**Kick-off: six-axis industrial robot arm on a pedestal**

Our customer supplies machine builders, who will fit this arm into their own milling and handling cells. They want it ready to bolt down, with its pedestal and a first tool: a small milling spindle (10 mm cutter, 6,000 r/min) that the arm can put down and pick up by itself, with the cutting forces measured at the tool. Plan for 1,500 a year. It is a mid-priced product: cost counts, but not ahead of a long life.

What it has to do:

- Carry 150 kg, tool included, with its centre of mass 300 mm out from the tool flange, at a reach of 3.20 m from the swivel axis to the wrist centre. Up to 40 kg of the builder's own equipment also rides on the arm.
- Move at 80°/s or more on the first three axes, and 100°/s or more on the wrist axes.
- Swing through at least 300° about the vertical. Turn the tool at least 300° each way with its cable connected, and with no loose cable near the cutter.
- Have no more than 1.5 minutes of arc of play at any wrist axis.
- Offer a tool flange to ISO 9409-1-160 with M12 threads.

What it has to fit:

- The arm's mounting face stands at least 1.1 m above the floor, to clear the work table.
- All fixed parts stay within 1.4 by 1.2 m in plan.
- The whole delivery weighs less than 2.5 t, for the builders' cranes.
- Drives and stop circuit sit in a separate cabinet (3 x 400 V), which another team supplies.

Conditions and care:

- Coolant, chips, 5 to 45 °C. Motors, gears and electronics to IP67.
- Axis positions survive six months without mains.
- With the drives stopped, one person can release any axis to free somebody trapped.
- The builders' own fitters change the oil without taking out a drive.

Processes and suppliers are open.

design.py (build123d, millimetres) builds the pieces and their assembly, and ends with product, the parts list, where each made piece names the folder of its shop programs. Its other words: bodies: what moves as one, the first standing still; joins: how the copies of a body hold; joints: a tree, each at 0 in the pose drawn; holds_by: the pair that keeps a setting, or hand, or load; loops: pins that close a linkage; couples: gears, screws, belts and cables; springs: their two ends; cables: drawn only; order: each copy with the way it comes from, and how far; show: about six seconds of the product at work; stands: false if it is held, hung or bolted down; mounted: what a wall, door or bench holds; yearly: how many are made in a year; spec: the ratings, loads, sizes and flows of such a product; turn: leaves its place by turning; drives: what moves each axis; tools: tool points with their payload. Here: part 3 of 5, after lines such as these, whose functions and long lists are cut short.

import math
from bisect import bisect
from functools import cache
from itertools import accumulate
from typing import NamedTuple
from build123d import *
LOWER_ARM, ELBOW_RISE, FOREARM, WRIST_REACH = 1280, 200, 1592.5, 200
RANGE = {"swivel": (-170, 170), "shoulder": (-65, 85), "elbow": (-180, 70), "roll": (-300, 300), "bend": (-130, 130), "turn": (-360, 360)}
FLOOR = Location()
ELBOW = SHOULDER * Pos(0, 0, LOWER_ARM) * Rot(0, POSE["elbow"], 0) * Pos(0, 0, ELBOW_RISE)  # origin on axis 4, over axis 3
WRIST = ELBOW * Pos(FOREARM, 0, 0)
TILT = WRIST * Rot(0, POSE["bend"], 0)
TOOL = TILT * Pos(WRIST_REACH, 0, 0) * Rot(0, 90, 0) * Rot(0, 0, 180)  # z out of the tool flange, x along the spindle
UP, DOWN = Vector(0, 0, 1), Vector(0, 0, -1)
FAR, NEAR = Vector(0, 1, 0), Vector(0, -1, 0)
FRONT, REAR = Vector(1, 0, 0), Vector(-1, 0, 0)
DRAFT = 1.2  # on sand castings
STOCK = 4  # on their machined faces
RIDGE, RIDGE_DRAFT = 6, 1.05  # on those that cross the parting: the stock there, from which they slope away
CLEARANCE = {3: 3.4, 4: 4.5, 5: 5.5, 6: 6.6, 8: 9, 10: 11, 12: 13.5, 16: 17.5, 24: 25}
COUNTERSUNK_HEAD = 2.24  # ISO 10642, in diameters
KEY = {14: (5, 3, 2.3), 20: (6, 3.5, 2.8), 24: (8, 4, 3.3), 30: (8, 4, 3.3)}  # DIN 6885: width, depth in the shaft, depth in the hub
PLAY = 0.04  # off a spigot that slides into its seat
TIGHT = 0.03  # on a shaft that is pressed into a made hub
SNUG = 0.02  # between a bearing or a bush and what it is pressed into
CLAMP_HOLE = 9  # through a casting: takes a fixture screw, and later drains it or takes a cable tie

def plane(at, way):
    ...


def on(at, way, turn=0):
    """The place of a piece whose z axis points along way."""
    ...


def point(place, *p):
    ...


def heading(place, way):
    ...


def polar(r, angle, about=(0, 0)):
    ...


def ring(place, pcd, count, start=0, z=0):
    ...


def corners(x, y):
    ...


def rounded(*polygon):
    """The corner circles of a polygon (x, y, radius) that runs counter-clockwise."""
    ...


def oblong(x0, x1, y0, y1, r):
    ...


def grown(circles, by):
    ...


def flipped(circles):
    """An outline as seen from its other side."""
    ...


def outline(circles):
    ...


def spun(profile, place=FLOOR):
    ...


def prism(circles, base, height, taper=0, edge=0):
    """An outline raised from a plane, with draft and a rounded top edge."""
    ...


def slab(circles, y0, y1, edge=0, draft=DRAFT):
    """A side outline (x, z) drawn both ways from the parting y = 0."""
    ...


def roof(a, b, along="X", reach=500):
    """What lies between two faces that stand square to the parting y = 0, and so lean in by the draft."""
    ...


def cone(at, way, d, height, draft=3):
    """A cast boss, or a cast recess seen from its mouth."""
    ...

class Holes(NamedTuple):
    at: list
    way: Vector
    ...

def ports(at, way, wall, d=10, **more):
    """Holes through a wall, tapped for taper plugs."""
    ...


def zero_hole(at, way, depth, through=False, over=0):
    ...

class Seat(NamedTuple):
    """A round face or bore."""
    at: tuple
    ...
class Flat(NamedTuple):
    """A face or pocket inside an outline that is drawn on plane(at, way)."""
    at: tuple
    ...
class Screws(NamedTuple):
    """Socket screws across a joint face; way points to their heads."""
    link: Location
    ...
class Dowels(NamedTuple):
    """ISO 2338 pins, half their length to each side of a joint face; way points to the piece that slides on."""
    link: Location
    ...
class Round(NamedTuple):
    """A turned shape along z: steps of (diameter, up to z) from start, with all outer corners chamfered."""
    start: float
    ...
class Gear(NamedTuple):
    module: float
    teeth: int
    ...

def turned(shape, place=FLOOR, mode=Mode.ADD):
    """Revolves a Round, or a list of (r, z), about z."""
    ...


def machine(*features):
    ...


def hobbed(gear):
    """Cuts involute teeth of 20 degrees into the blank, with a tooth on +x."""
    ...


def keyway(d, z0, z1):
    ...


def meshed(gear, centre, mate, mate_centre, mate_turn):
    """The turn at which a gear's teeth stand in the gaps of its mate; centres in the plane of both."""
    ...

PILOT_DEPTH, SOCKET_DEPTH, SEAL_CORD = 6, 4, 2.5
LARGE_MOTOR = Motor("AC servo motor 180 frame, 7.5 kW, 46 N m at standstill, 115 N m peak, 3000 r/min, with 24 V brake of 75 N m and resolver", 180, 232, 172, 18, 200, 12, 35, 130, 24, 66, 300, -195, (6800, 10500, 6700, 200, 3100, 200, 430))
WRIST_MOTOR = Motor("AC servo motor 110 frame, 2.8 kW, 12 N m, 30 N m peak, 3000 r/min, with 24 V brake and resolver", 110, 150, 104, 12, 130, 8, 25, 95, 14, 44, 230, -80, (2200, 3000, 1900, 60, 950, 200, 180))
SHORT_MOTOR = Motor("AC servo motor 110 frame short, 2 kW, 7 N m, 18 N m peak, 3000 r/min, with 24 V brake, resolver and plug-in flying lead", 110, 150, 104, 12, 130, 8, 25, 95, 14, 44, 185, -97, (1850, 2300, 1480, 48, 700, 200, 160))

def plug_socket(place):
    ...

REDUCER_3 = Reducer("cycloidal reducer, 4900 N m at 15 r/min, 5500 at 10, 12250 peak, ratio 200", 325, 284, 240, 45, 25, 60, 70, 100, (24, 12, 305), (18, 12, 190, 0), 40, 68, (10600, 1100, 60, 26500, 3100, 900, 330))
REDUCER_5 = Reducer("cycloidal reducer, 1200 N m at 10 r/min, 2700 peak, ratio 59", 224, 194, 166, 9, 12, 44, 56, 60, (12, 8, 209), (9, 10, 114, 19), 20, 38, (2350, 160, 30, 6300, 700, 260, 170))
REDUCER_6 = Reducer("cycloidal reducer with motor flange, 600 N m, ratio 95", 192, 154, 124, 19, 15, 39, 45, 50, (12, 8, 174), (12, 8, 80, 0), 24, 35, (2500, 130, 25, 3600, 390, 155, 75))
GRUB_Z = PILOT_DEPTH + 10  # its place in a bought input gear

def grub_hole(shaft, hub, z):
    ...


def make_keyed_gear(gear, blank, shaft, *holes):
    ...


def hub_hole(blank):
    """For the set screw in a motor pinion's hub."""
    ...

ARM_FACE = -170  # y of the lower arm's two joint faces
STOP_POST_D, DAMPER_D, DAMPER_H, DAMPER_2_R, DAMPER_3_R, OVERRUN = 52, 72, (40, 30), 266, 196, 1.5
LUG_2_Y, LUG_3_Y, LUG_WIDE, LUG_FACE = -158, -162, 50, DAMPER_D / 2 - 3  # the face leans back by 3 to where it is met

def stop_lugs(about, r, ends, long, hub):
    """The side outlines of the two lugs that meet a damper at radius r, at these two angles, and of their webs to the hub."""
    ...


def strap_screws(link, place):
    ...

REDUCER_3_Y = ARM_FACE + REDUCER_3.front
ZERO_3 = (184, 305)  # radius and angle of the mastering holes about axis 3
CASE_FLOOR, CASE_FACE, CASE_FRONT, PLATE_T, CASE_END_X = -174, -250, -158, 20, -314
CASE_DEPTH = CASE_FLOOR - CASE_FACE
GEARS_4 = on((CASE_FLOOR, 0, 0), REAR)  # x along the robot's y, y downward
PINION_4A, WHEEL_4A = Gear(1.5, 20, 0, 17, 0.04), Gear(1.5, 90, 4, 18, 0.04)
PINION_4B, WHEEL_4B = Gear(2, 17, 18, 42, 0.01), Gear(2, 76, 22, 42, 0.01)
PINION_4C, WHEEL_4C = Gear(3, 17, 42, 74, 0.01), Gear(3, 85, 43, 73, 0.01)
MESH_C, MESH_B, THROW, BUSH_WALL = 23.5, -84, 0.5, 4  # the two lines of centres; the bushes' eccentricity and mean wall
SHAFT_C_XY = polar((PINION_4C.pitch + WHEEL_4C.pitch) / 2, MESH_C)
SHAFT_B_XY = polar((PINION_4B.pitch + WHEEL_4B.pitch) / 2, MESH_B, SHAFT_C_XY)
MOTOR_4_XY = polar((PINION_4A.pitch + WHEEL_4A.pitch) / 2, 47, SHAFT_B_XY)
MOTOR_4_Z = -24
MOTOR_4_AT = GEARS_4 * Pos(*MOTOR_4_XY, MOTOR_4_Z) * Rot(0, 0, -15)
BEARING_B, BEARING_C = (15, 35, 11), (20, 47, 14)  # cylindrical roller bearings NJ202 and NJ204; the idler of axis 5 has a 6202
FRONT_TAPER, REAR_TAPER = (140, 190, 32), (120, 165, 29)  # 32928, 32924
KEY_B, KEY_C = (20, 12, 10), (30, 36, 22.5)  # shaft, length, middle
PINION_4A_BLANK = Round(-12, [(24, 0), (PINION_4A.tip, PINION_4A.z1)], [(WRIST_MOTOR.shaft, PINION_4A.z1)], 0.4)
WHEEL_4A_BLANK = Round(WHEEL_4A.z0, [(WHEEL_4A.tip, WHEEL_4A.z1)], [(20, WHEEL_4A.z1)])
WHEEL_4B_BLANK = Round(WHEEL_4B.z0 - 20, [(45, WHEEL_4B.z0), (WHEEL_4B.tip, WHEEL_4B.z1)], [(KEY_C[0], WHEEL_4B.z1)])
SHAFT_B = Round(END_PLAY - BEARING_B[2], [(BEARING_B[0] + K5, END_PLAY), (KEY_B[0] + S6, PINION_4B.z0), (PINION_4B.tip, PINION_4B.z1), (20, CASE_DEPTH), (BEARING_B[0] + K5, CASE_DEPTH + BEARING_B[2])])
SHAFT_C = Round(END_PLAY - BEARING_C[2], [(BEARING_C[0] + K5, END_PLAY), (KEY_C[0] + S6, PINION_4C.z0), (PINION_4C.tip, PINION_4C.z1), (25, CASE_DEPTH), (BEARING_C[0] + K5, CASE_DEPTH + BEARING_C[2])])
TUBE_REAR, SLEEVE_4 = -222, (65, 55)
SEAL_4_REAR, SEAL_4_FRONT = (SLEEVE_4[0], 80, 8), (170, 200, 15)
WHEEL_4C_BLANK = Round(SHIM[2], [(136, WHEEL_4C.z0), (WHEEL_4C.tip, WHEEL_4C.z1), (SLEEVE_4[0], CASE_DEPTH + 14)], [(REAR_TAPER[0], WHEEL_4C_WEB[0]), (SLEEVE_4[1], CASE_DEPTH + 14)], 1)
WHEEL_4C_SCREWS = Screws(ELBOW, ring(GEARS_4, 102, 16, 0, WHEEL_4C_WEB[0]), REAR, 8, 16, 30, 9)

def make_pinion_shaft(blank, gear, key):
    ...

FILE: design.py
def make_pinion_4a():
    return make_keyed_gear(PINION_4A, PINION_4A_BLANK, WRIST_MOTOR.shaft, hub_hole(PINION_4A_BLANK))


def make_wheel_4a():
    return make_keyed_gear(WHEEL_4A, WHEEL_4A_BLANK, KEY_B[0])


def make_wheel_4b():
    return make_keyed_gear(WHEEL_4B, WHEEL_4B_BLANK, KEY_C[0])


def make_pinion_shaft_4b():
    return make_pinion_shaft(SHAFT_B, PINION_4B, KEY_B)


def make_pinion_shaft_4c():
    return make_pinion_shaft(SHAFT_C, PINION_4C, KEY_C)


def make_wheel_4c():
    with BuildPart() as wheel:  # its hub preloads the taper bearings; its sleeve leads the cables through the oil
        turned(WHEEL_4C_BLANK)
        hobbed(WHEEL_4C)
        machine(WHEEL_4C_SCREWS.clear().within(GEARS_4))
    return wheel.part


# ------------------------------------------------------------------ elbow housing
AXIS_3 = (0, -ELBOW_RISE)
NOSE_X, FRONT_TAPER_X = 235, 212
REDUCER_3_AT = on((0, REDUCER_3_Y, -ELBOW_RISE), NEAR)
MOTOR_3_Y = -28
MOTOR_3_AT = on((0, MOTOR_3_Y, -ELBOW_RISE), NEAR, 180)
MOTOR_3_POCKET = [(x, z - ELBOW_RISE, r) for x, z, r in ((0, -55, 85), (58, -18, 80), (104, 67, 30), (-104, 67, 30), (-58, -18, 80))]
HUB_R, HUB_Y = 170, (REDUCER_3_Y - STOCK, 16)
DUCT_XY, DUCT_D = (72, 152), 38  # the cables' way past the oil
CASE_OUTLINE = [(0, -4, 160), (*SHAFT_B_XY, 96), (*SHAFT_C_XY, 105), (*DUCT_XY, 31), (0, 150, 36), (-70, 112, 36)]
CASE_ROOM = [(0, 0, 135), (*SHAFT_B_XY, 74), (*SHAFT_C_XY, 83), (DUCT_XY[0] + 3, DUCT_XY[1] + 2, -30)]
PLATE_AT = GEARS_4 * Pos(0, 0, CASE_DEPTH)
PLATE_XY = [*(polar(148, a) for a in (160, 200, 240, 280)), polar(85, -62, SHAFT_B_XY), polar(85, -12, SHAFT_B_XY), polar(94, 8, SHAFT_C_XY), polar(94, 66, SHAFT_C_XY), (14, 160), (-78, 126)]
PLATE_SCREWS = Screws(ELBOW, [point(PLATE_AT, x, y) for x, y in PLATE_XY], REAR, 8, 11, 25, PLATE_T - 11)
PLATE_DOWELS = Dowels(ELBOW, [point(PLATE_AT, *p) for p in (polar(148, 220), polar(94, 38, SHAFT_C_XY))], REAR, 8, 20)
PLATE_HOLE, PLATE_SLOT = PLATE_DOWELS.hole_and_slot(PLATE_AT)
REAR_COVER_AT = PLATE_AT * Pos(0, 0, PLATE_T)
REAR_COVER_H, REAR_COVER_WALL = CASE_FACE - PLATE_T - CASE_END_X, 5
REAR_COVER_CEILING = REAR_COVER_H - REAR_COVER_WALL - 3
REAR_COVER_XY = [*(polar(149, a, CASE_OUTLINE[0]) for a in (180, 260)), polar(85, -37, SHAFT_B_XY), polar(96, 90, SHAFT_C_XY), (-39, 157)]
REAR_COVER_SCREWS = Screws(ELBOW, [point(REAR_COVER_AT, x, y) for x, y in REAR_COVER_XY], REAR, 6, 30, 40, REAR_COVER_H - 30)
REDUCER_3_SCREWS = REDUCER_3.case_screws(ELBOW, REDUCER_3_AT, 45)
MOTOR_3_SCREWS, MOTOR_4_SCREWS = LARGE_MOTOR.screws(ELBOW, MOTOR_3_AT), WRIST_MOTOR.screws(ELBOW, MOTOR_4_AT)
HOUSING_PAD = (180, 214, 96, 126)  # for the calibration tool
LUGS_3 = stop_lugs(AXIS_3, DAMPER_3_R, [270 + end for end in RANGE["elbow"]], 70, HUB_R)
HUB_EAR = polar(*ZERO_3, AXIS_3)
MOTOR_PAD_Z, MOTOR_PAD_Y, TAB_T = -124, 282, 5
# a flat plate under the pad of motor 4, as that leans, carries the strap at which the harness comes to the elbow
TAB_AT = Pos(CASE_FLOOR + 12, 0, MOTOR_PAD_Z) * Rot(DRAFT, 0, 0) * on((0, 0, 0), DOWN) * Pos(0, -MOTOR_PAD_Y, 0)
TAB_OUTLINE = rounded((-10, -38, 6), (86, -38, 6), (86, -8, 6), (12, 46, 10), (-10, 46, 6))
TAB_SCREWS = Screws(ELBOW, [point(TAB_AT, 0, y, 0) for y in (12, 36)], heading(TAB_AT, UP), 6, TAB_T, 16)
ELBOW_STRAP = TAB_AT * Pos(43, -23, TAB_T)
ELBOW_STRAP_SCREWS = strap_screws(ELBOW, ELBOW_STRAP)
LOAD_PAD = (-112, 132, 142, 56)  # for 50 kg of extra load: from, to, top, half width
HOUSING_PLUGS = ports([point(GEARS_4, x, y, CASE_FLOOR - CASE_FRONT + 3.6) for x, y in ((176, -84), (140, 136))], FRONT, 13, over=3)
CASE_SIDE = heading(GEARS_4, (*polar(1, 140), 0))
SIDE_PLUG = ports([Vector(CASE_FACE + 16, 0, 0) + CASE_SIDE * 158], CASE_SIDE, 28, over=3)
HUB_PLUGS = ports([(x, MOTOR_3_Y + STOCK, -ELBOW_RISE - 45) for x in (-108, 108)], FAR, 34)  # oil fill and drain of axis 3
HOUSING_CLAMPS = [Holes([(x, LOAD_PAD[3], 130) for x in (-60, 80)], FAR, CLAMP_HOLE, 2 * LOAD_PAD[3], through=True), Holes([(HUB_EAR[0], HUB_Y[1], HUB_EAR[1])], FAR, CLAMP_HOLE, 50, through=True)]
HOUSING_TIES = Holes([(CASE_FLOOR - MOTOR_4_Z + 4, 268, z) for z in (-90, 14, 44)], FRONT, CLAMP_HOLE, 34, through=True, over=1)
COUNTERSHAFTS = ((SHAFT_B_XY, BEARING_B), (SHAFT_C_XY, BEARING_C))
BUSH_SEATS = [(polar(THROW, mesh + 90, xy), size) for (xy, size), mesh in zip(COUNTERSHAFTS, (MESH_B, MESH_C))]  # off across the line of centres, in the middle of their setting
BUSH_PLACES = [[ELBOW * GEARS_4 * Pos(*xy, z) * Rot(0, 0, mesh + 90) * Rot(over, 0, 0) for z, over in ((-size[2], 0), (CASE_DEPTH + size[2], 180))]
               for (xy, size), mesh in zip(BUSH_SEATS, (MESH_B, MESH_C))]
HOUSING_REAR = {"plate face": Flat(PLATE_AT.position, REAR, grown(CASE_OUTLINE, 3), RIDGE, band=62), "rear bearing seat": Seat(GEARS_4.position, REAR, REAR_TAPER[1] - SNUG, REAR_TAPER[2], cored=150, lead=1),
                "countershaft seats": [Seat(point(GEARS_4, *xy), REAR, size[1] + 2 * BUSH_WALL, size[2], lead=0.5) for xy, size in BUSH_SEATS],
                "reliefs for the inner rings": [Seat(point(GEARS_4, *xy, 1 - size[2]), REAR, size[1] - 7, 2) for xy, size in COUNTERSHAFTS],
                "way for the pinion": Holes([point(PLATE_AT, *MOTOR_4_XY)], REAR, 38, CASE_DEPTH - MOTOR_4_Z - PILOT_DEPTH, through=True),
                "cable duct": Holes([point(PLATE_AT, *DUCT_XY)], REAR, DUCT_D, CASE_FRONT - CASE_FACE + 1, through=True)}
SEAL_4_X = NOSE_X - SEAL_4_FRONT[2] - 2
HOUSING_FRONT = {"nose": Seat((NOSE_X, 0, 0), FRONT, 236, over=STOCK, cored=176), "seal seat": Seat((NOSE_X, 0, 0), FRONT, SEAL_4_FRONT[1], NOSE_X - SEAL_4_X, cored=176, lead=1),
                 "front bearing seat": Seat((SEAL_4_X, 0, 0), FRONT, FRONT_TAPER[1] - SNUG, SEAL_4_X - FRONT_TAPER_X + FRONT_TAPER[2], cored=176, lead=1)}
HOUSING_MOTOR = {"motor face": Flat(MOTOR_4_AT.position, FRONT, [(*polar(68, a), 8) for a in (60, 150, 240, 330)], 9), "motor pilot": WRIST_MOTOR.seat(MOTOR_4_AT)}

HOUSING_NEAR = {"reducer face": Seat(REDUCER_3_AT.position, NEAR, REDUCER_3.od + 4, over=STOCK, cored=REDUCER_3.spigot - 12),
                "reducer seat": Seat(REDUCER_3_AT.position, NEAR, REDUCER_3.spigot, REDUCER_3.back + 1, cored=REDUCER_3.spigot - 12, lead=1),
                "motor seat": LARGE_MOTOR.bore(MOTOR_3_AT, MOTOR_3_Y - REDUCER_3_Y - REDUCER_3.back - 1)}
HOUSING_FAR = {"motor face": Flat(MOTOR_3_AT.position, FAR, oblong(-92, 92, -92, 92, 16), STOCK), "motor seat": LARGE_MOTOR.lead_in(MOTOR_3_AT)}
HOUSING_HOLES = [PLATE_SCREWS.tapped(), PLATE_DOWELS.pressed(), REDUCER_3_SCREWS.tapped(), MOTOR_3_SCREWS.tapped(26), MOTOR_4_SCREWS.tapped(), HUB_PLUGS, SIDE_PLUG, TAB_SCREWS.tapped(),
                 Holes([(x, y, LOAD_PAD[2] - 1) for x in (-90, 110) for y in (-38, 38)], UP, 12, 16, "tap", over=2),
                 zero_hole(HOUSING_CLAMPS[1].at[0], FAR, 38, True), zero_hole((197, 0, 126), UP, 10)]
PLATE_CUTS = {"countershaft seats": [Seat((*xy, 0), DOWN, size[1] + 2 * BUSH_WALL, size[2], lead=0.5) for xy, size in BUSH_SEATS],
              "reliefs for the inner rings": [Seat((*xy, size[2] - 1), DOWN, size[1] - 7, 2) for xy, size in COUNTERSHAFTS],
              "seal seat": Seat((0, 0, 0), DOWN, SEAL_4_REAR[1], SEAL_4_REAR[2] + 1, cored=SLEEVE_4[0] + 5, lead=1)}
REAR_COVER_FACE = Flat((0, 0, 0), DOWN, grown(flipped(CASE_OUTLINE), 3), 2, band=40)
CABLE_RAMP = Flat((0, 0, PLATE_T - 16), UP, [(*DUCT_XY, DUCT_D / 2 + 1), (0.7 * DUCT_XY[0], 0.7 * DUCT_XY[1], DUCT_D / 2 + 1)], 16)
PLATE_WINDOWS = [(0, 0, SLEEVE_4[0] + 5), (*DUCT_XY, DUCT_D)]


@cache
def housing_skin():
    x0, x1, top, half = LOAD_PAD
    with BuildPart() as skin:
        with BuildPart(mode=Mode.PRIVATE) as case:
            add(prism(flipped(CASE_OUTLINE), plane((CASE_FACE - 20, 0, 0), FRONT), CASE_FRONT - CASE_FACE + 20, edge=12))
            add(roof(CASE_FACE - RIDGE, CASE_FRONT - 0.5), mode=Mode.INTERSECT)
            add(cone((0, ARM_FACE, -ELBOW_RISE), FAR, 2 * DAMPER_3_R + DAMPER_D + 12, DAMPER_H[1] + 3), mode=Mode.SUBTRACT)  # the damper's way
        add(case.part)
        barrel = [(0, CASE_FLOOR), (132, CASE_FLOOR), (132, CASE_FRONT - 2), (123, CASE_FRONT + 8), (121, 20), (112, 150), (108, 184), (114, 192), (114, NOSE_X + STOCK), (0, NOSE_X + STOCK)]
        turned(barrel, on((0, 0, 0), FRONT))
        add(slab([(*AXIS_3, HUB_R)], *HUB_Y, edge=6))
        add(slab([(*AXIS_3, HUB_R - 14), (150, -72, 22), (-150, -100, 22)], -64, 36, edge=10))
        add(slab(rounded((-78, -110, 6), (108, -60, 6), (108, 0, 6), (-78, -66, 6)), -119, 0, edge=3))  # gusset
        add(slab(oblong(*HOUSING_PAD, 6), -36, 36, edge=3))
        add(slab(oblong(x0, x1, 70, top, 10), -half, half, edge=4))
        add(slab(oblong(CASE_FLOOR - 10, CASE_FLOOR - MOTOR_4_Z + 9, MOTOR_PAD_Z, 62, 8), 0, MOTOR_PAD_Y))
        add(slab([(*HUB_EAR, 14), (*polar(HUB_R - 16, ZERO_3[1], AXIS_3), 26)], -20, HUB_Y[1] - 2))
        for lug, web in LUGS_3:
            add([slab(lug, LUG_3_Y, 0, edge=3), slab(grown(web, 1), REDUCER_3_Y + 2, 0)])
        seat, spigot = REDUCER_3.od / 2, REDUCER_3.spigot / 2 - STOCK
        turned([(0, 70), (seat + 4.5, 70), (seat + 3, STOCK), (spigot, STOCK), (spigot - 1.5, -REDUCER_3.back - 1), (0, -REDUCER_3.back - 1)], REDUCER_3_AT, Mode.SUBTRACT)
    return skin.part


@cache
def motor_3_pocket():
    return slab(MOTOR_3_POCKET, MOTOR_3_Y + STOCK, 110)


@cache
def housing_room():
    with BuildPart() as room:
        turned([(0, CASE_FLOOR - 5), (75, CASE_FLOOR - 5), (75, -136), (106, -112), (106, 20), (98, 130), (88, 160), (88, NOSE_X + 20), (0, NOSE_X + 20)], on((0, 0, 0), FRONT))
        turned([(0, -42), (143, -42), (155, -54), (170, -74), (176, -130), (0, -130)], on((0, 0, -ELBOW_RISE), FAR), Mode.SUBTRACT)
        add(prism(oblong(-146, 146, -110, 110, 30), plane((0, -60, -ELBOW_RISE), FAR), 200), mode=Mode.SUBTRACT)
        add(prism(CASE_ROOM, Plane(GEARS_4), CASE_DEPTH + 20))
    return room.part


def make_elbow_housing():
    with BuildPart() as housing:
        add(housing_skin())
        add([housing_room(), motor_3_pocket()], mode=Mode.SUBTRACT)
        machine(HOUSING_CLAMPS, HOUSING_TIES, HOUSING_PLUGS, HOUSING_REAR, HOUSING_FRONT, HOUSING_MOTOR, HOUSING_NEAR, HOUSING_FAR, HOUSING_HOLES)
    return housing.part


def make_harness_plate():
    with BuildPart() as plate:
        extrude(outline(TAB_OUTLINE), TAB_T, dir=UP)
        machine(TAB_SCREWS.clear().within(TAB_AT), ELBOW_STRAP_SCREWS.tapped(TAB_T).within(TAB_AT))
    return plate.part


def make_gear_plate():
    with BuildPart() as plate:
        with BuildSketch():
            add(outline(CASE_OUTLINE))
            for x, y, d in PLATE_WINDOWS:
                with Locations((x, y)):
                    Circle(d / 2, mode=Mode.SUBTRACT)
        extrude(amount=PLATE_T)
        machine(PLATE_CUTS, CABLE_RAMP, PLATE_HOLE, PLATE_SLOT, *(h.within(PLATE_AT) for h in (PLATE_SCREWS.clear(), REAR_COVER_SCREWS.tapped())))
    return plate.part


@cache
def rear_cover_casting():
    with BuildPart() as cover:
        add(prism(CASE_OUTLINE, Plane.XY.offset(-2), REAR_COVER_H + 2, 4, 12))
        with BuildPart(mode=Mode.SUBTRACT):
            add(prism(grown(CASE_OUTLINE, -REAR_COVER_WALL), Plane.XY.offset(-2), REAR_COVER_CEILING + 2, 4, 8))
            for x, y in REAR_COVER_XY:
                add(cone((x, y, REAR_COVER_H), DOWN, 29, REAR_COVER_H + 2), mode=Mode.SUBTRACT)
        turned([(0, REAR_COVER_H - 3), (98, REAR_COVER_H - 3), (106, REAR_COVER_H), (0, REAR_COVER_H)], mode=Mode.SUBTRACT)
    return cover.part


def make_rear_cover():
    with BuildPart() as cover:
        add(rear_cover_casting())
        machine(REAR_COVER_FACE, REAR_COVER_SCREWS.clear().within(REAR_COVER_AT))
    return cover.part


# ------------------------------------------------------------------ tube shaft and extension: z along axis 4
ALONG = on((0, 0, 0), FRONT)  # x along the robot's y
TUBE_D, SEAL_LAND, TUBE_FLANGE, TUBE_END, TUBE_PILOT = 168, 245, 625, 655, 158
SEAL_RING = Round(FRONT_TAPER_X + 3, [(SEAL_4_FRONT[0], SEAL_LAND - 6)], [(160, SEAL_LAND - 6)], 1)  # hardened and plunge-ground, for the seal to run on
TUBE = Round(TUBE_REAR, [(REAR_TAPER[0] - PLAY / 2, CASE_FLOOR + REAR_TAPER[2] + 3), (128, FRONT_TAPER_X - FRONT_TAPER[2] - 2), (FRONT_TAPER[0] + SNUG, FRONT_TAPER_X),
                         (SEAL_RING.inside[0][0] + 2 * TIGHT, SEAL_RING.end), (178, SEAL_LAND), (TUBE_D, TUBE_FLANGE - 8), (TUBE_D + 4, TUBE_FLANGE), (230, TUBE_END), (TUBE_PILOT - PLAY, TUBE_END + PILOT_DEPTH)], edge=1)
TUBE_BORE = [(41, TUBE_REAR - 20), (41, -150), (52, -110), (52, 200), (72, 260), (72, TUBE_END + 30)]  # as cast
HATCH_Z, HATCH_OUT, HATCH_T = 400, 90, 3
HATCH_AT = on((-HATCH_OUT, 0, HATCH_Z), REAR, 90)
HATCH_OUTLINE, HATCH_WINDOW = [(-30, 0, 52), (30, 0, 52)], [(-24, 0, 34), (24, 0, 34)]
HATCH_SCREWS = Screws(ELBOW * ALONG, [point(HATCH_AT, x, 0) for x in (-70, 70)], REAR, 6, HATCH_T, 12)
TUBE_BOSS = Holes([(-HATCH_OUT, 0, 535)], REAR, 10, 9, "tap")  # for a hose bracket
EXTENSION_D, EXTENSION_FLANGES, WRIST_FACE, WRIST_PILOT = 164, (685, 1039), 1089, 160
EXTENSION_BORE = 140
# a cast pad on the far side carries the tool cable's reel, which is fed through the wall
REEL_Z, REEL_OUT, REEL_FOOT_T, FEED_D = 860, 85, 8, 16
REEL_AT, REEL_WALL = on((REEL_OUT, 0, REEL_Z), FRONT, 90), REEL_OUT - EXTENSION_BORE / 2
REEL_FOOT = [(-90, 0, 18), (90, 0, 18)]
REEL_SCREWS = Screws(ELBOW * ALONG, [point(REEL_AT, x, y) for x, y, _ in REEL_FOOT], FRONT, 8, REEL_FOOT_T, 20)
EXTENSION = Round(TUBE_END, [(230, EXTENSION_FLANGES[0]), (EXTENSION_D + 4, EXTENSION_FLANGES[0] + 8), (EXTENSION_D, EXTENSION_FLANGES[1] - 8), (EXTENSION_D + 4, EXTENSION_FLANGES[1]),
                             (220, WRIST_FACE), (WRIST_PILOT - 3 * PLAY, WRIST_FACE + PILOT_DEPTH)],
                  [(TUBE_PILOT, TUBE_END + PILOT_DEPTH + 1), (EXTENSION_BORE, WRIST_FACE + PILOT_DEPTH)], 1)
TUBE_SCREWS = Screws(ELBOW * ALONG, ring(FLOOR, 202, 12, 15, TUBE_END), DOWN, 12, TUBE_END - TUBE_FLANGE, 55)
WRIST_SCREWS = Screws(ELBOW * ALONG, ring(FLOOR, 192, 12, 15, WRIST_FACE), DOWN, 12, WRIST_FACE - EXTENSION_FLANGES[1], 70)
TUBE_DOWEL = Dowels(ELBOW * ALONG, [(0, 101, TUBE_END)], UP, 10, 24)
WRIST_DOWEL = Dowels(ELBOW * ALONG, [(0, 96, WRIST_FACE)], UP, 10, 24)
TUBE_HOLES = [TUBE_SCREWS.clear(), TUBE_DOWEL.pressed(), WHEEL_4C_SCREWS.tapped().within(ALONG), HATCH_SCREWS.tapped(18), TUBE_BOSS, zero_hole((0, TUBE_D / 2, SEAL_LAND + 8), FAR, 8)]
EXTENSION_HOLES = [TUBE_SCREWS.tapped(EXTENSION_FLANGES[0] - TUBE_END), TUBE_DOWEL.sliding(), WRIST_SCREWS.clear(), WRIST_DOWEL.pressed(),
                   Holes([REEL_AT.position], FRONT, FEED_D, REEL_WALL + 2, through=True), REEL_SCREWS.tapped(REEL_WALL + 1)]


def tube_bosses():
    return [prism(grown(HATCH_OUTLINE, 4), Plane(HATCH_AT).offset(-36), 36, 5), cone((20 - HATCH_OUT, 0, TUBE_BOSS.at[0][2]), REAR, 34, 20, 10)]


def tube_room():
    return spun([(0, TUBE_BORE[0][1]), *TUBE_BORE, (0, TUBE_BORE[-1][1])]).fuse(prism(HATCH_WINDOW, Plane(HATCH_AT).offset(-40), 65, 2))


def make_tube_shaft():
    with BuildPart() as tube:
        turned(TUBE)
        add(tube_bosses())
        add(tube_room(), mode=Mode.SUBTRACT)
        machine(*TUBE_HOLES)
    return tube.part


def make_seal_ring():
    with BuildPart() as part:
        turned(SEAL_RING)
    return part.part


def make_tube_hatch():
    with BuildPart() as hatch:
        extrude(outline(HATCH_OUTLINE), HATCH_T, dir=UP)
        machine(HATCH_SCREWS.clear().within(HATCH_AT))
    return hatch.part


def reel_pad():
    return prism(grown(REEL_FOOT, 2), Plane(REEL_AT).offset(-8), 8, 10)


def make_extension():
    with BuildPart() as extension:
        turned(EXTENSION)
        add(reel_pad())
        machine(*EXTENSION_HOLES)
    return extension.part


# ------------------------------------------------------------------ axis 5 gearing: z runs outward on the far cheek
FORK, GEAR_FLOOR, CHEEK, TILT_SIDE = 102, 116, 138, 72
GEARS_5 = on((0, CHEEK, 0), FAR)
PINION_5, IDLER_5, WHEEL_5 = Gear(2, 24, 0, 12), Gear(2, 80, 0, 13), Gear(2, 61, 0, 12)
IDLER_X = -(WHEEL_5.pitch + IDLER_5.pitch) / 2
ANGLE_X = IDLER_X - (IDLER_5.pitch + PINION_5.pitch) / 2
TURN_IDLER = meshed(IDLER_5, (IDLER_X, 0), WHEEL_5, (0, 0), 0)
IDLER_AT = GEARS_5 * Pos(IDLER_X, 0) * Rot(0, 0, TURN_IDLER)
PINION_5_AT = GEARS_5 * Pos(ANGLE_X, 0) * Rot(0, 0, meshed(PINION_5, (ANGLE_X, 0), IDLER_5, (IDLER_X, 0), TURN_IDLER))
PINION_5_BLANK = Round(0, [(PINION_5.tip, PINION_5.z1)], [(20, PINION_5.z1)])
WHEEL_5_BLANK = Round(0, [(WHEEL_5.tip, WHEEL_5.z1)], [(20, WHEEL_5.z1)])
# A circlip DIN 472 35 x 1.5 in the idler's hub shuts its bearing in against the shoulder
IDLER_HUB, CIRCLIP_GROOVE, CIRCLIP_T = (48, 5), (37, 1.6), 1.5  # hub and groove: diameter, length
IDLER_BLANK = Round(-IDLER_HUB[1], [(IDLER_HUB[0], 0), (IDLER_5.tip, IDLER_5.z1)], [(BEARING_B[1] - SNUG, BEARING_B[2]), (BEARING_B[1] - 5, IDLER_5.z1)])
AXLE_FOOT = 3
IDLER_AXLE = Round(GEAR_FLOOR - AXLE_FOOT - CHEEK, [(28 - PLAY, -3), (20, 0), (BEARING_B[0], BEARING_B[2] - 0.2)], [(CLEARANCE[8], BEARING_B[2] - 0.2)])
IDLER_SCREW = Screws(WRIST, [(IDLER_X, GEAR_FLOOR - AXLE_FOOT, 0)], FAR, 8, CHEEK - GEAR_FLOOR + AXLE_FOOT + BEARING_B[2] + 4, 50)
ANGLE_AT, ANGLE_PILOT, ANGLE_FLANGE, ANGLE_BACK = on((ANGLE_X, GEAR_FLOOR, 0), FAR), 144, (172, 10), 45
ANGLE_SCREWS = Screws(WRIST, ring(ANGLE_AT, 158, 4, 45), FAR, 6, ANGLE_FLANGE[1], 20)
MOTOR_5_AT = on((ANGLE_X - ANGLE_BACK, 0, 0), FRONT, 180)
ANGLE_GRUB = grub_hole(WRIST_MOTOR.shaft, 32, GRUB_Z)
MOTOR_5_SCREWS = WRIST_MOTOR.screws(WRIST, MOTOR_5_AT)
REDUCER_5_AT = on((0, TILT_SIDE + REDUCER_5.front, 0), NEAR)
REDUCER_5_SCREWS = Screws(WRIST, REDUCER_5.case_ring(REDUCER_5_AT, REDUCER_5.flange), FAR, 8, REDUCER_5.flange, 25)
TILT_SCREWS = REDUCER_5.through_screws(TILT, REDUCER_5_AT, 70)
TILT_DOWELS = Dowels(TILT, ring(REDUCER_5_AT, REDUCER_5.out_bolts[2], 3, 0, REDUCER_5.front), NEAR, 10, 24)  # bear the peak torque at 200 MPa, should the face slip


def keyed_stub(z0, z1):
    with Locations((0, 0, z0)):
        Box(10 + KEY[20][2] - 0.3, KEY[20][0], z1 - z0, align=(Align.MIN, Align.CENTER, Align.MIN))


def make_angle_case():
    """A bevel gearbox, 1 : 1, that is let into the cheek; the motor comes to it from the neck."""
    half = WRIST_MOTOR.square / 2
    with BuildPart() as case:
        turned(Round(-12, [(ANGLE_PILOT - PLAY, 0), (ANGLE_FLANGE[0], ANGLE_FLANGE[1])], edge=1))
        with BuildSketch(Plane.XY.offset(-12)):
            Polygon((-ANGLE_BACK, -half), (10, -half), (42, -24), (42, 24), (10, half), (-ANGLE_BACK, half), align=None)
        extrude(amount=12 - GEAR_FLOOR - half)
        turned([(0, -GEAR_FLOOR - 32), (30, -GEAR_FLOOR - 32), (30, -GEAR_FLOOR + 40), (10 + PLAY / 2, -GEAR_FLOOR + 40), (10 + PLAY / 2, 20), (0, 20)], mode=Mode.SUBTRACT)
        turned([(0, 0), (WRIST_MOTOR.pilot / 2, 0), (WRIST_MOTOR.pilot / 2, PILOT_DEPTH + 1), (16 + PLAY / 2, PILOT_DEPTH + 1), (16 + PLAY / 2, ANGLE_BACK), (0, ANGLE_BACK)], ANGLE_AT.inverse() * MOTOR_5_AT, Mode.SUBTRACT)
        machine(ANGLE_SCREWS.clear().within(ANGLE_AT), MOTOR_5_SCREWS.tapped().within(ANGLE_AT))
    return case.part


def make_angle_input():
    with BuildPart() as gear:
        turned([(7, PILOT_DEPTH + 2), (16, PILOT_DEPTH + 2), (16, ANGLE_BACK - 16), (7, ANGLE_BACK - 7)])
        keyway(WRIST_MOTOR.shaft, 0, ANGLE_BACK)
        machine(ANGLE_GRUB)
    return gear.part


def make_angle_output():
    with BuildPart() as shaft:
        turned([(0, 13 - CHEEK), (12, 13 - CHEEK), (17, 18 - CHEEK), (17, 30 - CHEEK), (10 + TIGHT / 2, 30 - CHEEK), (10 + TIGHT / 2, PINION_5.z1), (0, PINION_5.z1)])
        keyed_stub(0, PINION_5.z1)
    return shaft.part


def make_input_shaft_5():
    with BuildPart() as shaft:
        _, _, discs, _, plate = (TILT_SIDE + REDUCER_5.front - CHEEK - z for z in REDUCER_5.levels)
        turned(Round(TILT_SIDE + 9 - CHEEK, [(REDUCER_5.input, plate - 0.9), (REDUCER_5.input + 2.2, discs + 0.9), (REDUCER_5.input + TIGHT, WHEEL_5.z1)], edge=0.2))
        keyed_stub(0, WHEEL_5.z1)
    return shaft.part


def make_pinion_5():
    return make_keyed_gear(PINION_5, PINION_5_BLANK, 20)


def make_wheel_5():
    return make_keyed_gear(WHEEL_5, WHEEL_5_BLANK, 20)


def make_idler_5():
    with BuildPart() as idler:
        turned(IDLER_BLANK)
        turned(Round(-CIRCLIP_GROOVE[1], [(CIRCLIP_GROOVE[0], 0)], edge=0), mode=Mode.SUBTRACT)
        hobbed(IDLER_5)
    return idler.part


def make_circlip():
    r, band, taper, gap, eye = CIRCLIP_GROOVE[0] / 2, 2.6, 0.8, 60, 2.5
    with BuildPart() as clip:  # as it lies in its groove, under z = 0
        with BuildSketch():
            Circle(r)
            with Locations((taper, 0)):
                Circle(r - band, mode=Mode.SUBTRACT)
            Polygon((0, 0), polar(2 * r, -gap / 2), polar(2 * r, gap / 2), align=None, mode=Mode.SUBTRACT)
            with PolarLocations(r - band - 0.2, 2, -gap / 2, gap, endpoint=True):
                Circle(band)
                Circle(eye / 2, mode=Mode.SUBTRACT)
        extrude(amount=-CIRCLIP_T)
    return clip.part


def make_idler_axle():
    with BuildPart() as axle:
        turned(IDLER_AXLE)
    return axle.part


# ------------------------------------------------------------------ wrist housing: origin at the wrist centre
NECK_X, NECK_R, WRIST_WALL = WRIST_FACE - FOREARM, 110, 11
NECK_SWELL = [(NECK_R, -440), (113, -380), (112, -300)]  # the core follows it, for an even wall
CHEEK_OUTLINE = [(0, 0, 130), (-88, 4, 125), (-388, 0, 84), (-88, -4, 125)]
CHEEK_DRAFT = 1.5
FORK_GAP = [(-150, 0), (-158, 26), (-204, 84), (-262, 150)]  # half of the wedge that the tilting housing swings round
GEAR_POCKET = [(0, 0, REDUCER_5.od / 2 + 0.5), (ANGLE_X, 0, 88)]
CABLE_WINDOW = [(-372, 0, 56), (-250, 0, 62)]
SUPPORT_BEARING, SUPPORT_SEAL, SUPPORT_Y = (80, 110, 16), (80, 100, 8), -112  # NU1916: its inner ring has no ribs, and so leaves the reducer to locate the axis
# A retainer holds its outer ring against the shoulder; the screws are countersunk, since the flying lead winds over them
RETAINER, RETAINER_AT = (102, 148, 5), on((0, SUPPORT_Y - SUPPORT_BEARING[2], 0), NEAR)  # bore, outside, thickness
RETAINER_SCREWS = Screws(WRIST, ring(RETAINER_AT, (RETAINER[0] + RETAINER[1]) / 2, 4, 45), NEAR, 5, RETAINER[2], 12)
RETAINER_HOLES = RETAINER_SCREWS.clear()._replace(countersink=COUNTERSUNK_HEAD * RETAINER_SCREWS.m).within(RETAINER_AT)
COVER_RIM, COVER_H, COVER_WALL = 12, 35, 5
COVER_CEILING = COVER_H - COVER_WALL - 1
COVER_TOP = [(0, 0, 64), (-88, 2, 62), (-368, 0, 54), (-88, -2, 62)]
COVER_AT = [on((0, -CHEEK, 0), NEAR), on((0, CHEEK, 0), FAR)]
COVER_XY = [(x, s * y) for x, y in (polar(119, 32), (-42, 118), (-170, 107), (-330, 82), polar(73, 145, (-388, 0))) for s in (-1, 1)]
COVER_SCREWS = [Screws(WRIST, [point(at, x, y) for x, y in COVER_XY], heading(at, UP), 6, 8, 20, COVER_H - 8) for at in COVER_AT]
COVER_PLUGS = ports([(x, y, COVER_H) for x, y in ((-208, 28), (-90, 36), (-90, -42))], UP, 14, sunk=(18, 5))  # oil fill, drain and level
COVER_RECESS = Seat((*COVER_XY[2], COVER_SCREWS[0].grip), UP, 26, over=COVER_RIM + 2)
WRIST_PLUGS = ports([(x - 392, GEAR_FLOOR + 3, z) for x, z in corners(13, 26)], FAR, 31)  # take fixture screws first
# The flying lead of motor 6 is plugged in once the motor is in its housing; it comes out through the trunnion, winds and unwinds in the near cheek, and ends in a socket there
CHEEK_FLOOR = SUPPORT_Y - SUPPORT_BEARING[2] - 3
LEAD_SOCKET, LEAD_SOCKET_AT = (24, 48, 28), on((-140, CHEEK_FLOOR, 0), NEAR)
LEAD_PLUG = on((SOCKET_DEPTH - LEAD_SOCKET[0] / 2, 0, 16), REAR)
LEAD_SCREWS = Screws(WRIST, [point(LEAD_SOCKET_AT, 0, y, 0) for y in (-31, 31)], NEAR, 5, 3, 10)
WRIST_NEAR = {"cover face": Flat((0, -CHEEK, 0), NEAR, grown(CHEEK_OUTLINE, 3), STOCK, band=34), "bearing face": Seat((0, SUPPORT_Y - SUPPORT_BEARING[2], 0), NEAR, 150, over=STOCK, cored=90),
              "bearing seat": Seat((0, SUPPORT_Y - SUPPORT_BEARING[2], 0), NEAR, SUPPORT_BEARING[1] - SNUG, SUPPORT_BEARING[2], cored=90, lead=1),
              "seal seat": Seat((0, SUPPORT_Y, 0), NEAR, SUPPORT_SEAL[1], -SUPPORT_Y - FORK + 2, cored=90, lead=0.5)}
WRIST_FAR = {"cover face": Flat((0, CHEEK, 0), FAR, grown(CHEEK_OUTLINE, 3), STOCK, band=90), "gear pocket": Flat((0, GEAR_FLOOR, 0), FAR, GEAR_POCKET, CHEEK - GEAR_FLOOR),
             "reducer seat": Seat((0, GEAR_FLOOR, 0), FAR, REDUCER_5.spigot, GEAR_FLOOR - FORK + 2, cored=REDUCER_5.spigot - 10, lead=1),
             "gearbox seat": Seat(ANGLE_AT.position, FAR, ANGLE_PILOT, GEAR_FLOOR - FORK + 2, cored=ANGLE_PILOT - 10, lead=1), "axle seat": Seat((IDLER_X, GEAR_FLOOR, 0), FAR, 28, AXLE_FOOT, lead=0.5)}
WRIST_REAR = {"neck face": Seat((NECK_X, 0, 0), REAR, 2 * NECK_R + 4, over=RIDGE, cored=152), "pilot": Seat((NECK_X, 0, 0), REAR, WRIST_PILOT, PILOT_DEPTH + 1, cored=152, lead=1)}
ALONG_IN_WRIST = ALONG.inverse() * Pos(FOREARM, 0, 0)
WRIST_HOLES = [WRIST_SCREWS.tapped().within(ALONG_IN_WRIST), WRIST_DOWEL.sliding().within(ALONG_IN_WRIST), COVER_SCREWS[0].tapped(), COVER_SCREWS[1].tapped(),
               REDUCER_5_SCREWS.tapped(GEAR_FLOOR - FORK), ANGLE_SCREWS.tapped(), IDLER_SCREW.tapped(GEAR_FLOOR - AXLE_FOOT - FORK), LEAD_SCREWS.tapped(), RETAINER_SCREWS.tapped(),
               zero_hole((0, (FORK + CHEEK) / 2, CHEEK_OUTLINE[0][2]), UP, 7, over=1)]


@cache
def wrist_skin():
    raw = CHEEK + STOCK
    with BuildPart() as skin:
        add(slab(grown(CHEEK_OUTLINE, CHEEK * math.tan(math.radians(CHEEK_DRAFT))), -raw, raw, draft=CHEEK_DRAFT))
        neck = [(0, NECK_X - 20), (NECK_R, NECK_X - 20), *NECK_SWELL, (100, -215), (0, -215)]
        add(spun(neck, ALONG) & roof(NECK_X - RIDGE, 0))
        add(prism(grown(GEAR_POCKET, -3), plane((0, raw, 0), NEAR), raw - GEAR_FLOOR - 3, 2), mode=Mode.SUBTRACT)
        add(prism([(0, 0, 102), (-330, 0, 70)], plane((0, -raw, 0), FAR), raw + CHEEK_FLOOR, 5), mode=Mode.SUBTRACT)
        add(prism([(-392, 0, 50), (-388, 0, 50)], plane((0, raw, 0), NEAR), raw - GEAR_FLOOR - 3, 5), mode=Mode.SUBTRACT)
    return skin.part


@cache
def wrist_fork():
    """The gap between the cheeks, with the cored holes for the reducer and the support bearing."""
    wedge = [(x, -z) for x, z in FORK_GAP[:0:-1]] + FORK_GAP
    with BuildPart() as gap:
        with BuildSketch(Plane.XZ):
            Polygon(*wedge[::-1], (160, -150), (160, 150), align=None)
        extrude(amount=FORK, both=True)
        add([cone((0, 0, 0), FAR, REDUCER_5.spigot - 4, CHEEK, DRAFT), cone((0, 0, 0), NEAR, 97, CHEEK + 10, DRAFT)])
    return gap.part


@cache
def wrist_room():
    side = [(-215, 0, 46), (-262, 40, 52), (-385, 0, 78), (-262, -40, 52)]
    with BuildPart() as room:
        add(prism(side, plane((0, FORK, 0), NEAR), 2 * FORK + 16))
        turned([(0, NECK_X - 20), (76.5, NECK_X - 20), (76.5, NECK_X + 34), (NECK_R - WRIST_WALL, NECK_X + 60), *((r - WRIST_WALL, x) for r, x in NECK_SWELL[1:]), (84, -250), (0, -250)], ALONG)
        add(cone((ANGLE_X, FORK - 10, 0), FAR, ANGLE_PILOT - 6, 50, DRAFT))
        add(prism(CABLE_WINDOW, plane((0, -FORK, 0), NEAR), 60, DRAFT))
    return room.part


def make_wrist_housing():
    with BuildPart() as housing:
        add(wrist_skin())
        add([wrist_fork(), wrist_room()], mode=Mode.SUBTRACT)
        machine(WRIST_PLUGS, WRIST_NEAR, WRIST_FAR, WRIST_REAR, WRIST_HOLES)
    return housing.part


def make_bearing_retainer():
    bore, outside, thickness = RETAINER
    with BuildPart() as retainer:
        with BuildSketch():
            Circle(outside / 2)
            Circle(bore / 2, mode=Mode.SUBTRACT)
        extrude(amount=thickness)
        machine(RETAINER_HOLES)
    return retainer.part


def make_lead_socket():
    with BuildPart() as socket:
        Box(*LEAD_SOCKET, align=(Align.CENTER, Align.CENTER, Align.MIN))
        with BuildSketch():
            SlotOverall(76, 14, rotation=90)
        extrude(amount=LEAD_SCREWS.grip)
        plug_socket(LEAD_PLUG)
        machine(LEAD_SCREWS.clear().within(LEAD_SOCKET_AT))
    return socket.part


COVER_FACE = Flat((0, 0, 0), DOWN, grown(CHEEK_OUTLINE, 3), 2, band=26)


@cache
def wrist_cover_casting():
    with BuildPart() as cover:
        loft([Pos(0, 0, z) * outline(c) for z, c in ((-2, CHEEK_OUTLINE), (COVER_RIM, grown(CHEEK_OUTLINE, -1.5)), (COVER_H, COVER_TOP))], ruled=True)
        with BuildPart(mode=Mode.SUBTRACT):
            loft([Pos(0, 0, z) * outline(c) for z, c in ((-2, grown(CHEEK_OUTLINE, -19)), (COVER_RIM + 1, grown(CHEEK_OUTLINE, -20)), (COVER_CEILING, grown(COVER_TOP, -2)))], ruled=True)
            add(cone((*COVER_XY[2], COVER_H), DOWN, COVER_RECESS.d + 11, COVER_H + 2), mode=Mode.SUBTRACT)
        turned([(0, COVER_H - 1.5), (58, COVER_H - 1.5), (61, COVER_H), (0, COVER_H)], mode=Mode.SUBTRACT)
        for p in COVER_PLUGS.at:
            add(cone((*p[:2], COVER_H - 2), DOWN, 24, COVER_PLUGS.depth - 2, 10))
    return cover.part


def make_wrist_cover():
    with BuildPart() as cover:
        add(wrist_cover_casting())
        machine(COVER_FACE, COVER_SCREWS[0].clear().within(COVER_AT[0]), COVER_PLUGS, COVER_RECESS)
    return cover.part


# ------------------------------------------------------------------ tilting housing and tool flange
FLANGE_T, TILT_FACE, TILT_REAR, TILT_NOSE_R, TILT_BOSS_D = 25, 130, -104, 97, 140
REDUCER_6_AT = on((TILT_FACE, 0, 0), FRONT)  # closed by its motor flange, and greased for life
MOTOR_PLATE_T = 14
MOTOR_6_AT = on((TILT_FACE - REDUCER_6.back - MOTOR_PLATE_T, 0, 0), FRONT, 180)
REDUCER_6_SCREWS = REDUCER_6.case_screws(TILT, REDUCER_6_AT, 30)
MOTOR_6_SCREWS = SHORT_MOTOR.screws(TILT, MOTOR_6_AT)
TRUNNION_AT, TRUNNION_BORE, TRUNNION_PILOT = on((0, -TILT_SIDE, 0), NEAR), 50, 56
TRUNNION_LONG = -SUPPORT_Y + SUPPORT_BEARING[2] - TILT_SIDE
WRIST_TRUNNION = Round(-4, [(TRUNNION_PILOT - PLAY, 0), (SUPPORT_BEARING[0] + SNUG, TRUNNION_LONG), (88, TRUNNION_LONG + 4)], [(TRUNNION_BORE, TRUNNION_LONG + 4)])
TRUNNION_SCREWS = Screws(TILT, ring(TRUNNION_AT, 67, 6), NEAR, 6, TRUNNION_LONG + 4, 70)
TILT_FRONT = {"reducer face": Seat(REDUCER_6_AT.position, FRONT, 2 * TILT_NOSE_R + 6, over=RIDGE, cored=REDUCER_6.spigot - 8),
              "reducer seat": Seat(REDUCER_6_AT.position, FRONT, REDUCER_6.spigot, REDUCER_6.back + MOTOR_PLATE_T + 1, cored=REDUCER_6.spigot - 8, lead=1)}

# a flat on the nose's far side carries the fairlead's bracket, whose screws are countersunk to pass the cheek
FAIRLEAD_BRACKET_AT, FAIRLEAD_BRACKET_T = on((TILT_FACE - 15, 94, 0), FAR), 5
FAIRLEAD_BRACKET_SCREWS = Screws(TILT, [point(FAIRLEAD_BRACKET_AT, 0, y) for y in (-11, 11)], FAR, 5, FAIRLEAD_BRACKET_T, 12)
TILT_FAR = {"room for the reducer's nose": Seat((0, TILT_SIDE + 11, 0), FAR, REDUCER_5.spigot + 6, over=15, cored=REDUCER_5.carrier), "joint face": Seat((0, TILT_SIDE, 0), FAR, REDUCER_5.carrier + 2, over=12),
            "reducer pilot": REDUCER_5.out_seat(REDUCER_5_AT), "dowel slots": TILT_DOWELS.slots((0, TILT_SIDE, 0)),
            "bracket face": Flat(FAIRLEAD_BRACKET_AT.position, FAR, oblong(-21, 27, -30, 30, 11), TILT_NOSE_R + 1 - FAIRLEAD_BRACKET_AT.position.Y), "bracket threads": FAIRLEAD_BRACKET_SCREWS.tapped()}
TILT_NEAR = {"trunnion face": Seat(TRUNNION_AT.position, NEAR, 104, over=STOCK), "trunnion pilot": Seat(TRUNNION_AT.position, NEAR, TRUNNION_PILOT, 5, lead=0.5),
             "cable way": Seat(TRUNNION_AT.position, NEAR, TRUNNION_BORE, 18)}
TILT_THREADS = [TILT_SCREWS._replace(at=[p for p in TILT_SCREWS.at if (abs(p.Z) < SHORT_MOTOR.across / 2) == bool(through)]).tapped(through) for through in (0, 30)]  # the outer two are blind
TILT_HOLES = [REDUCER_6_SCREWS.tapped(), TILT_THREADS, TRUNNION_SCREWS.tapped(17), zero_hole((TILT_FACE - 15, 0, TILT_NOSE_R), UP, 10)]
# tool flange to ISO 9409-1-160-11-M12
FLANGE_D, FLANGE_PCD, FLANGE_PILOT, FLANGE_RECESS = 200, 160, 100, 8
FLANGE = Round(-FLANGE_T, [(FLANGE_D, 0)], [(REDUCER_6.pilot, 6 - FLANGE_T), (30, -FLANGE_RECESS), (FLANGE_PILOT, 0)], 1)
FLANGE_IN_TILT = TILT.inverse() * TOOL
FLANGE_SCREWS = REDUCER_6.out_screws(TILT, REDUCER_6_AT, 8.5, 25, FLANGE_T - FLANGE_RECESS - 8.5)
FLANGE_THREADS = Holes(ring(FLOOR, FLANGE_PCD, 12)[1:], UP, 12, FLANGE_T, "tap", True)
FLANGE_DOWEL = Dowels(TOOL, ring(FLOOR, FLANGE_PCD, 1), UP, 12, 24)
FLANGE_ZERO = zero_hole((FLANGE_D / 2, 0, 8 - FLANGE_T), FRONT, 7)


@cache
def tilt_skin():
    with BuildPart() as skin:
        add(slab(rounded((TILT_REAR, -68, 44), (96, -76, 12), (96, 76, 12), (TILT_REAR, 68, 44)), -66, 66, edge=22, draft=2))
        add(spun([(0, 50), (68, 50), (80, 72), (84, 86), (TILT_NOSE_R, 100), (TILT_NOSE_R, TILT_FACE + 20), (0, TILT_FACE + 20)], ALONG) & roof(0, TILT_FACE + RIDGE))
        add([cone((0, 40, 0), FAR, TILT_BOSS_D, TILT_SIDE + STOCK - 40), cone((0, -40, 0), NEAR, 102, TILT_SIDE + STOCK - 40)])
    return skin.part


@cache
def tilt_room():
    half, flange, mouth = SHORT_MOTOR.across / 2 + 3, SHORT_MOTOR.square / 2 + 3, plane((100, 0, 0), REAR)
    with BuildPart() as room:
        add(prism(oblong(-half, half, -half - 3, half + 3, 28), mouth, 90 - TILT_REAR, edge=26))
        add(prism(oblong(-flange, flange, -flange, flange, 10), mouth, 27))  # round the motor's flange and its screws
        turned([(0, 82), (54, 82), (REDUCER_6.spigot / 2 - 3, 98), (REDUCER_6.spigot / 2 - 3, TILT_FACE + 20), (0, TILT_FACE + 20)], ALONG)
    return room.part


def make_tilting_housing():
    with BuildPart() as housing:
        add(tilt_skin())
        add(tilt_room(), mode=Mode.SUBTRACT)
        machine(TILT_FRONT, TILT_FAR, TILT_NEAR, TILT_HOLES)
    return housing.part


def make_wrist_trunnion():
    with BuildPart() as trunnion:  # hollow, for the cables of motor 6
        turned(WRIST_TRUNNION)
        machine(TRUNNION_SCREWS.clear().within(TRUNNION_AT))
    return trunnion.part


def make_motor_flange():
    with BuildPart() as plate:  # the back of reducer 6
        turned(Round(0, [(REDUCER_6.spigot - PLAY, MOTOR_PLATE_T)], [(SHORT_MOTOR.pilot, PILOT_DEPTH + 1), (REDUCER_6.input + 4, MOTOR_PLATE_T)], 1))
        machine(MOTOR_6_SCREWS.tapped(MOTOR_PLATE_T).within(MOTOR_6_AT))
    return plate.part


def make_tool_flange():
    with BuildPart() as flange:
        turned(FLANGE)
        machine(FLANGE_SCREWS.clear().within(FLANGE_IN_TILT), FLANGE_THREADS, FLANGE_DOWEL.pressed(), FLANGE_ZERO)
    return flange.part


# ------------------------------------------------------------------ tool stack: z from the flange's face
SENSOR_Z, RING_Z, MASTER_Z, COUPLING_Z, PLATE_Z, CLAMP_Z, SPINDLE_Z = 22, 88, 113, 175, 232, 418, 465
STACK_PILOT, SENSOR_D, SENSOR_PLUG_Z, CHANGER_FLATS = 60, 164, 64, 240
SENSOR_PLUG_FOOT, SENSOR_PLUG_TIP = SENSOR_D / 2 - 6, 128  # radii: the tip passes the wrist housing at both ends of axis 5
ADAPTER = Round(-6, [(FLANGE_PILOT - PLAY, 0), (FLANGE_D, SENSOR_Z)], [(40, SENSOR_Z - 5), (STACK_PILOT, SENSOR_Z)], 1)
ADAPTER_SCREWS = Screws(TOOL, ring(FLOOR, FLANGE_PCD, 6, 30), UP, 12, 9, 30, SENSOR_Z - 9)
SENSOR_SCREWS = Screws(TOOL, ring(FLOOR, 122, 6, 0, SENSOR_Z), UP, 10, 50, 65, RING_Z - SENSOR_Z - 50)
SENSOR_RING = Round(RING_Z - 4, [(STACK_PILOT - PLAY, RING_Z), (210, MASTER_Z)], [(40, MASTER_Z - 5), (STACK_PILOT, MASTER_Z)], 1)
RING_SCREWS = Screws(TOOL, ring(FLOOR, 110, 6, 30, RING_Z), UP, 10, 14, 30, MASTER_Z - RING_Z - 14)
MASTER_SCREWS = Screws(TOOL, ring(FLOOR, 170, 6, 0, MASTER_Z), UP, 10, 48, 65, COUPLING_Z - MASTER_Z - 48)
TOOL_PLATE_OUTLINE, TOOL_PLATE_T = rounded((-125, -70, 15), (-60, -105, 15), (140, -60, 15), (140, 60, 15), (-60, 105, 15), (-125, 70, 15)), 15
TOOL_PLATE_SCREWS = Screws(TOOL, [(x, y, PLATE_Z) for x, y in ((-95, -45), (-95, 45), (95, -45), (95, 45))], UP, 10, TOOL_PLATE_T, 30)
POST_AT = PLATE_Z + TOOL_PLATE_T
POST = Round(POST_AT, [(165, POST_AT + 48), (88, CLAMP_Z)], edge=1)
POST_SCREWS = Screws(TOOL, ring(FLOOR, 130, 6, 30, POST_AT), UP, 10, 48, 60)
POST_HOLES = [Holes([(*polar(POST.outside[0][0] / 2, a), POST_AT + 34)], Vector(*polar(1, a)), 12, 9) for a in (60, 120)]  # for a hook spanner
CLAMP_L, CLAMP_W, CLAMP_GAP, SPINDLE_D = 84, 104, 1, 68
CLAMP_H = SPINDLE_Z - CLAMP_Z
SADDLE_SCREWS = Screws(TOOL, [(x, y, CLAMP_Z) for x, y in corners(22, 22)], UP, 8, 8, 20, CLAMP_H - 8)
CAP_SCREWS = Screws(TOOL, [(x, y, SPINDLE_Z - CLAMP_GAP) for x, y in corners(26, 43)], UP, 8, 36, 50, CLAMP_H + CLAMP_GAP - 36)
SPINDLE_AT = on((0, 0, SPINDLE_Z), FRONT)
SPINDLE_SOCKET = Pos(0, -68, -100)
SPINDLE_REAR, SPINDLE_NOSE, CUTTER_TIP = -212, 104, 192
# On the far side the tool cable comes down the force sensor's waist, through a bell and the sensor ring, into a gland in the changer's master
TOOL_CABLE_D, GLAND_THREAD, GLAND_HIGH = 10, (16, 1.5, 8), 25  # thread: diameter, pitch, length
WIND_R = (SENSOR_D + TOOL_CABLE_D) / 2
BELL_AT, GLAND_AT = on((0, -WIND_R, RING_Z), DOWN), on((0, -WIND_R, MASTER_Z), DOWN)
GLAND_ROOM = Holes([GLAND_AT.position], UP, 24, MASTER_Z - RING_Z, through=True)
CABLE_ENTRY = Holes([GLAND_AT.position], DOWN, GLAND_THREAD[0], GLAND_THREAD[2] + 3, "tap", fine=GLAND_THREAD[1])
BELL_SCREWS = Screws(TOOL, [point(BELL_AT, x, 4) for x in (-22, 22)], UP, 6, 16, 25, MASTER_Z - RING_Z - 16)


def make_tool_adapter():
    with BuildPart() as adapter:
        turned(ADAPTER)
        machine(ADAPTER_SCREWS.clear(), FLANGE_DOWEL.sliding(), SENSOR_SCREWS.tapped(SENSOR_Z))
    return adapter.part


def make_force_sensor():
    with BuildPart() as sensor:
        turned(Round(SENSOR_Z - 4, [(STACK_PILOT - PLAY, SENSOR_Z), (SENSOR_D, RING_Z - 16), (SENSOR_D - 10, RING_Z)], [(40, RING_Z - 5), (STACK_PILOT, RING_Z)], 1))
        with Locations(on((SENSOR_PLUG_FOOT, 0, SENSOR_PLUG_Z), FRONT)):
            Box(46, 30, 24, align=(Align.CENTER, Align.CENTER, Align.MIN))
            Cylinder(9, SENSOR_PLUG_TIP - SENSOR_PLUG_FOOT, align=(Align.CENTER, Align.CENTER, Align.MIN))
        machine(SENSOR_SCREWS.clear(), RING_SCREWS.tapped())
    return sensor.part


def make_sensor_ring():
    with BuildPart() as part:
        turned(SENSOR_RING)
        machine(RING_SCREWS.clear(), MASTER_SCREWS.tapped(MASTER_Z - RING_Z), GLAND_ROOM, BELL_SCREWS.clear())
    return part.part


def changer_half(z0, z1):
    """A hexagonal plate with a service module on two of its flats."""
    with BuildSketch(Plane.XY.offset(z0)) as plan:
        RegularPolygon(CHANGER_FLATS / 2, 6, major_radius=False, rotation=30)
        fillet(plan.vertices(), 14)
    extrude(plan.sketch, z1 - z0)
    with Locations((0, 0, (z0 + z1) / 2)), PolarLocations(CHANGER_FLATS / 2 + 12, 2):
        Box(32, 92, z1 - z0 - 10)


def make_changer_master():
    with BuildPart() as master:
        changer_half(MASTER_Z, COUPLING_Z)
        turned(Round(MASTER_Z - 4, [(STACK_PILOT - PLAY, COUPLING_Z), (100, COUPLING_Z + 30)], edge=1))
        machine(MASTER_SCREWS.clear(), CABLE_ENTRY)
    return master.part


def make_changer_plate():
    with BuildPart() as plate:
        changer_half(COUPLING_Z, PLATE_Z)
        turned(Round(COUPLING_Z, [(100 + PLAY, PLATE_Z)], edge=0), mode=Mode.SUBTRACT)
        machine(TOOL_PLATE_SCREWS.tapped())
    return plate.part


def make_tool_plate():
    with BuildPart() as plate:
        extrude(Pos(0, 0, PLATE_Z) * outline(TOOL_PLATE_OUTLINE), TOOL_PLATE_T, dir=UP)
        machine(TOOL_PLATE_SCREWS.clear(), POST_SCREWS.tapped(TOOL_PLATE_T))
    return plate.part


def make_spindle_post():
    with BuildPart() as post:
        turned(POST)
        machine(POST_SCREWS.clear(), SADDLE_SCREWS.tapped(), POST_HOLES)
    return post.part


def clamp_half(z0, z1):
    with Locations((0, 0, z0)):
        Box(CLAMP_L, CLAMP_W, z1 - z0, align=(Align.CENTER, Align.CENTER, Align.MIN))
    with Locations(SPINDLE_AT):
        Cylinder(SPINDLE_D / 2, CLAMP_L, mode=Mode.SUBTRACT)


def make_spindle_saddle():
    with BuildPart() as saddle:
        clamp_half(CLAMP_Z, SPINDLE_Z - CLAMP_GAP)
        machine(SADDLE_SCREWS.clear(), CAP_SCREWS.tapped())
    return saddle.part


def make_spindle_cap():
    with BuildPart() as cap:
        clamp_half(SPINDLE_Z + CLAMP_GAP, SPINDLE_Z + CLAMP_H)
        machine(CAP_SCREWS.clear())
    return cap.part


def make_spindle_body():
    with BuildPart() as spindle:
        turned(Round(SPINDLE_REAR, [(80, -92), (SPINDLE_D, 84), (52, SPINDLE_NOSE - 6)], [(0, -180), (24 + PLAY, SPINDLE_NOSE - 6)], 3))
        with Locations((0, -58, -128)):  # terminal box
            Box(40, 48, 56)
    return spindle.part
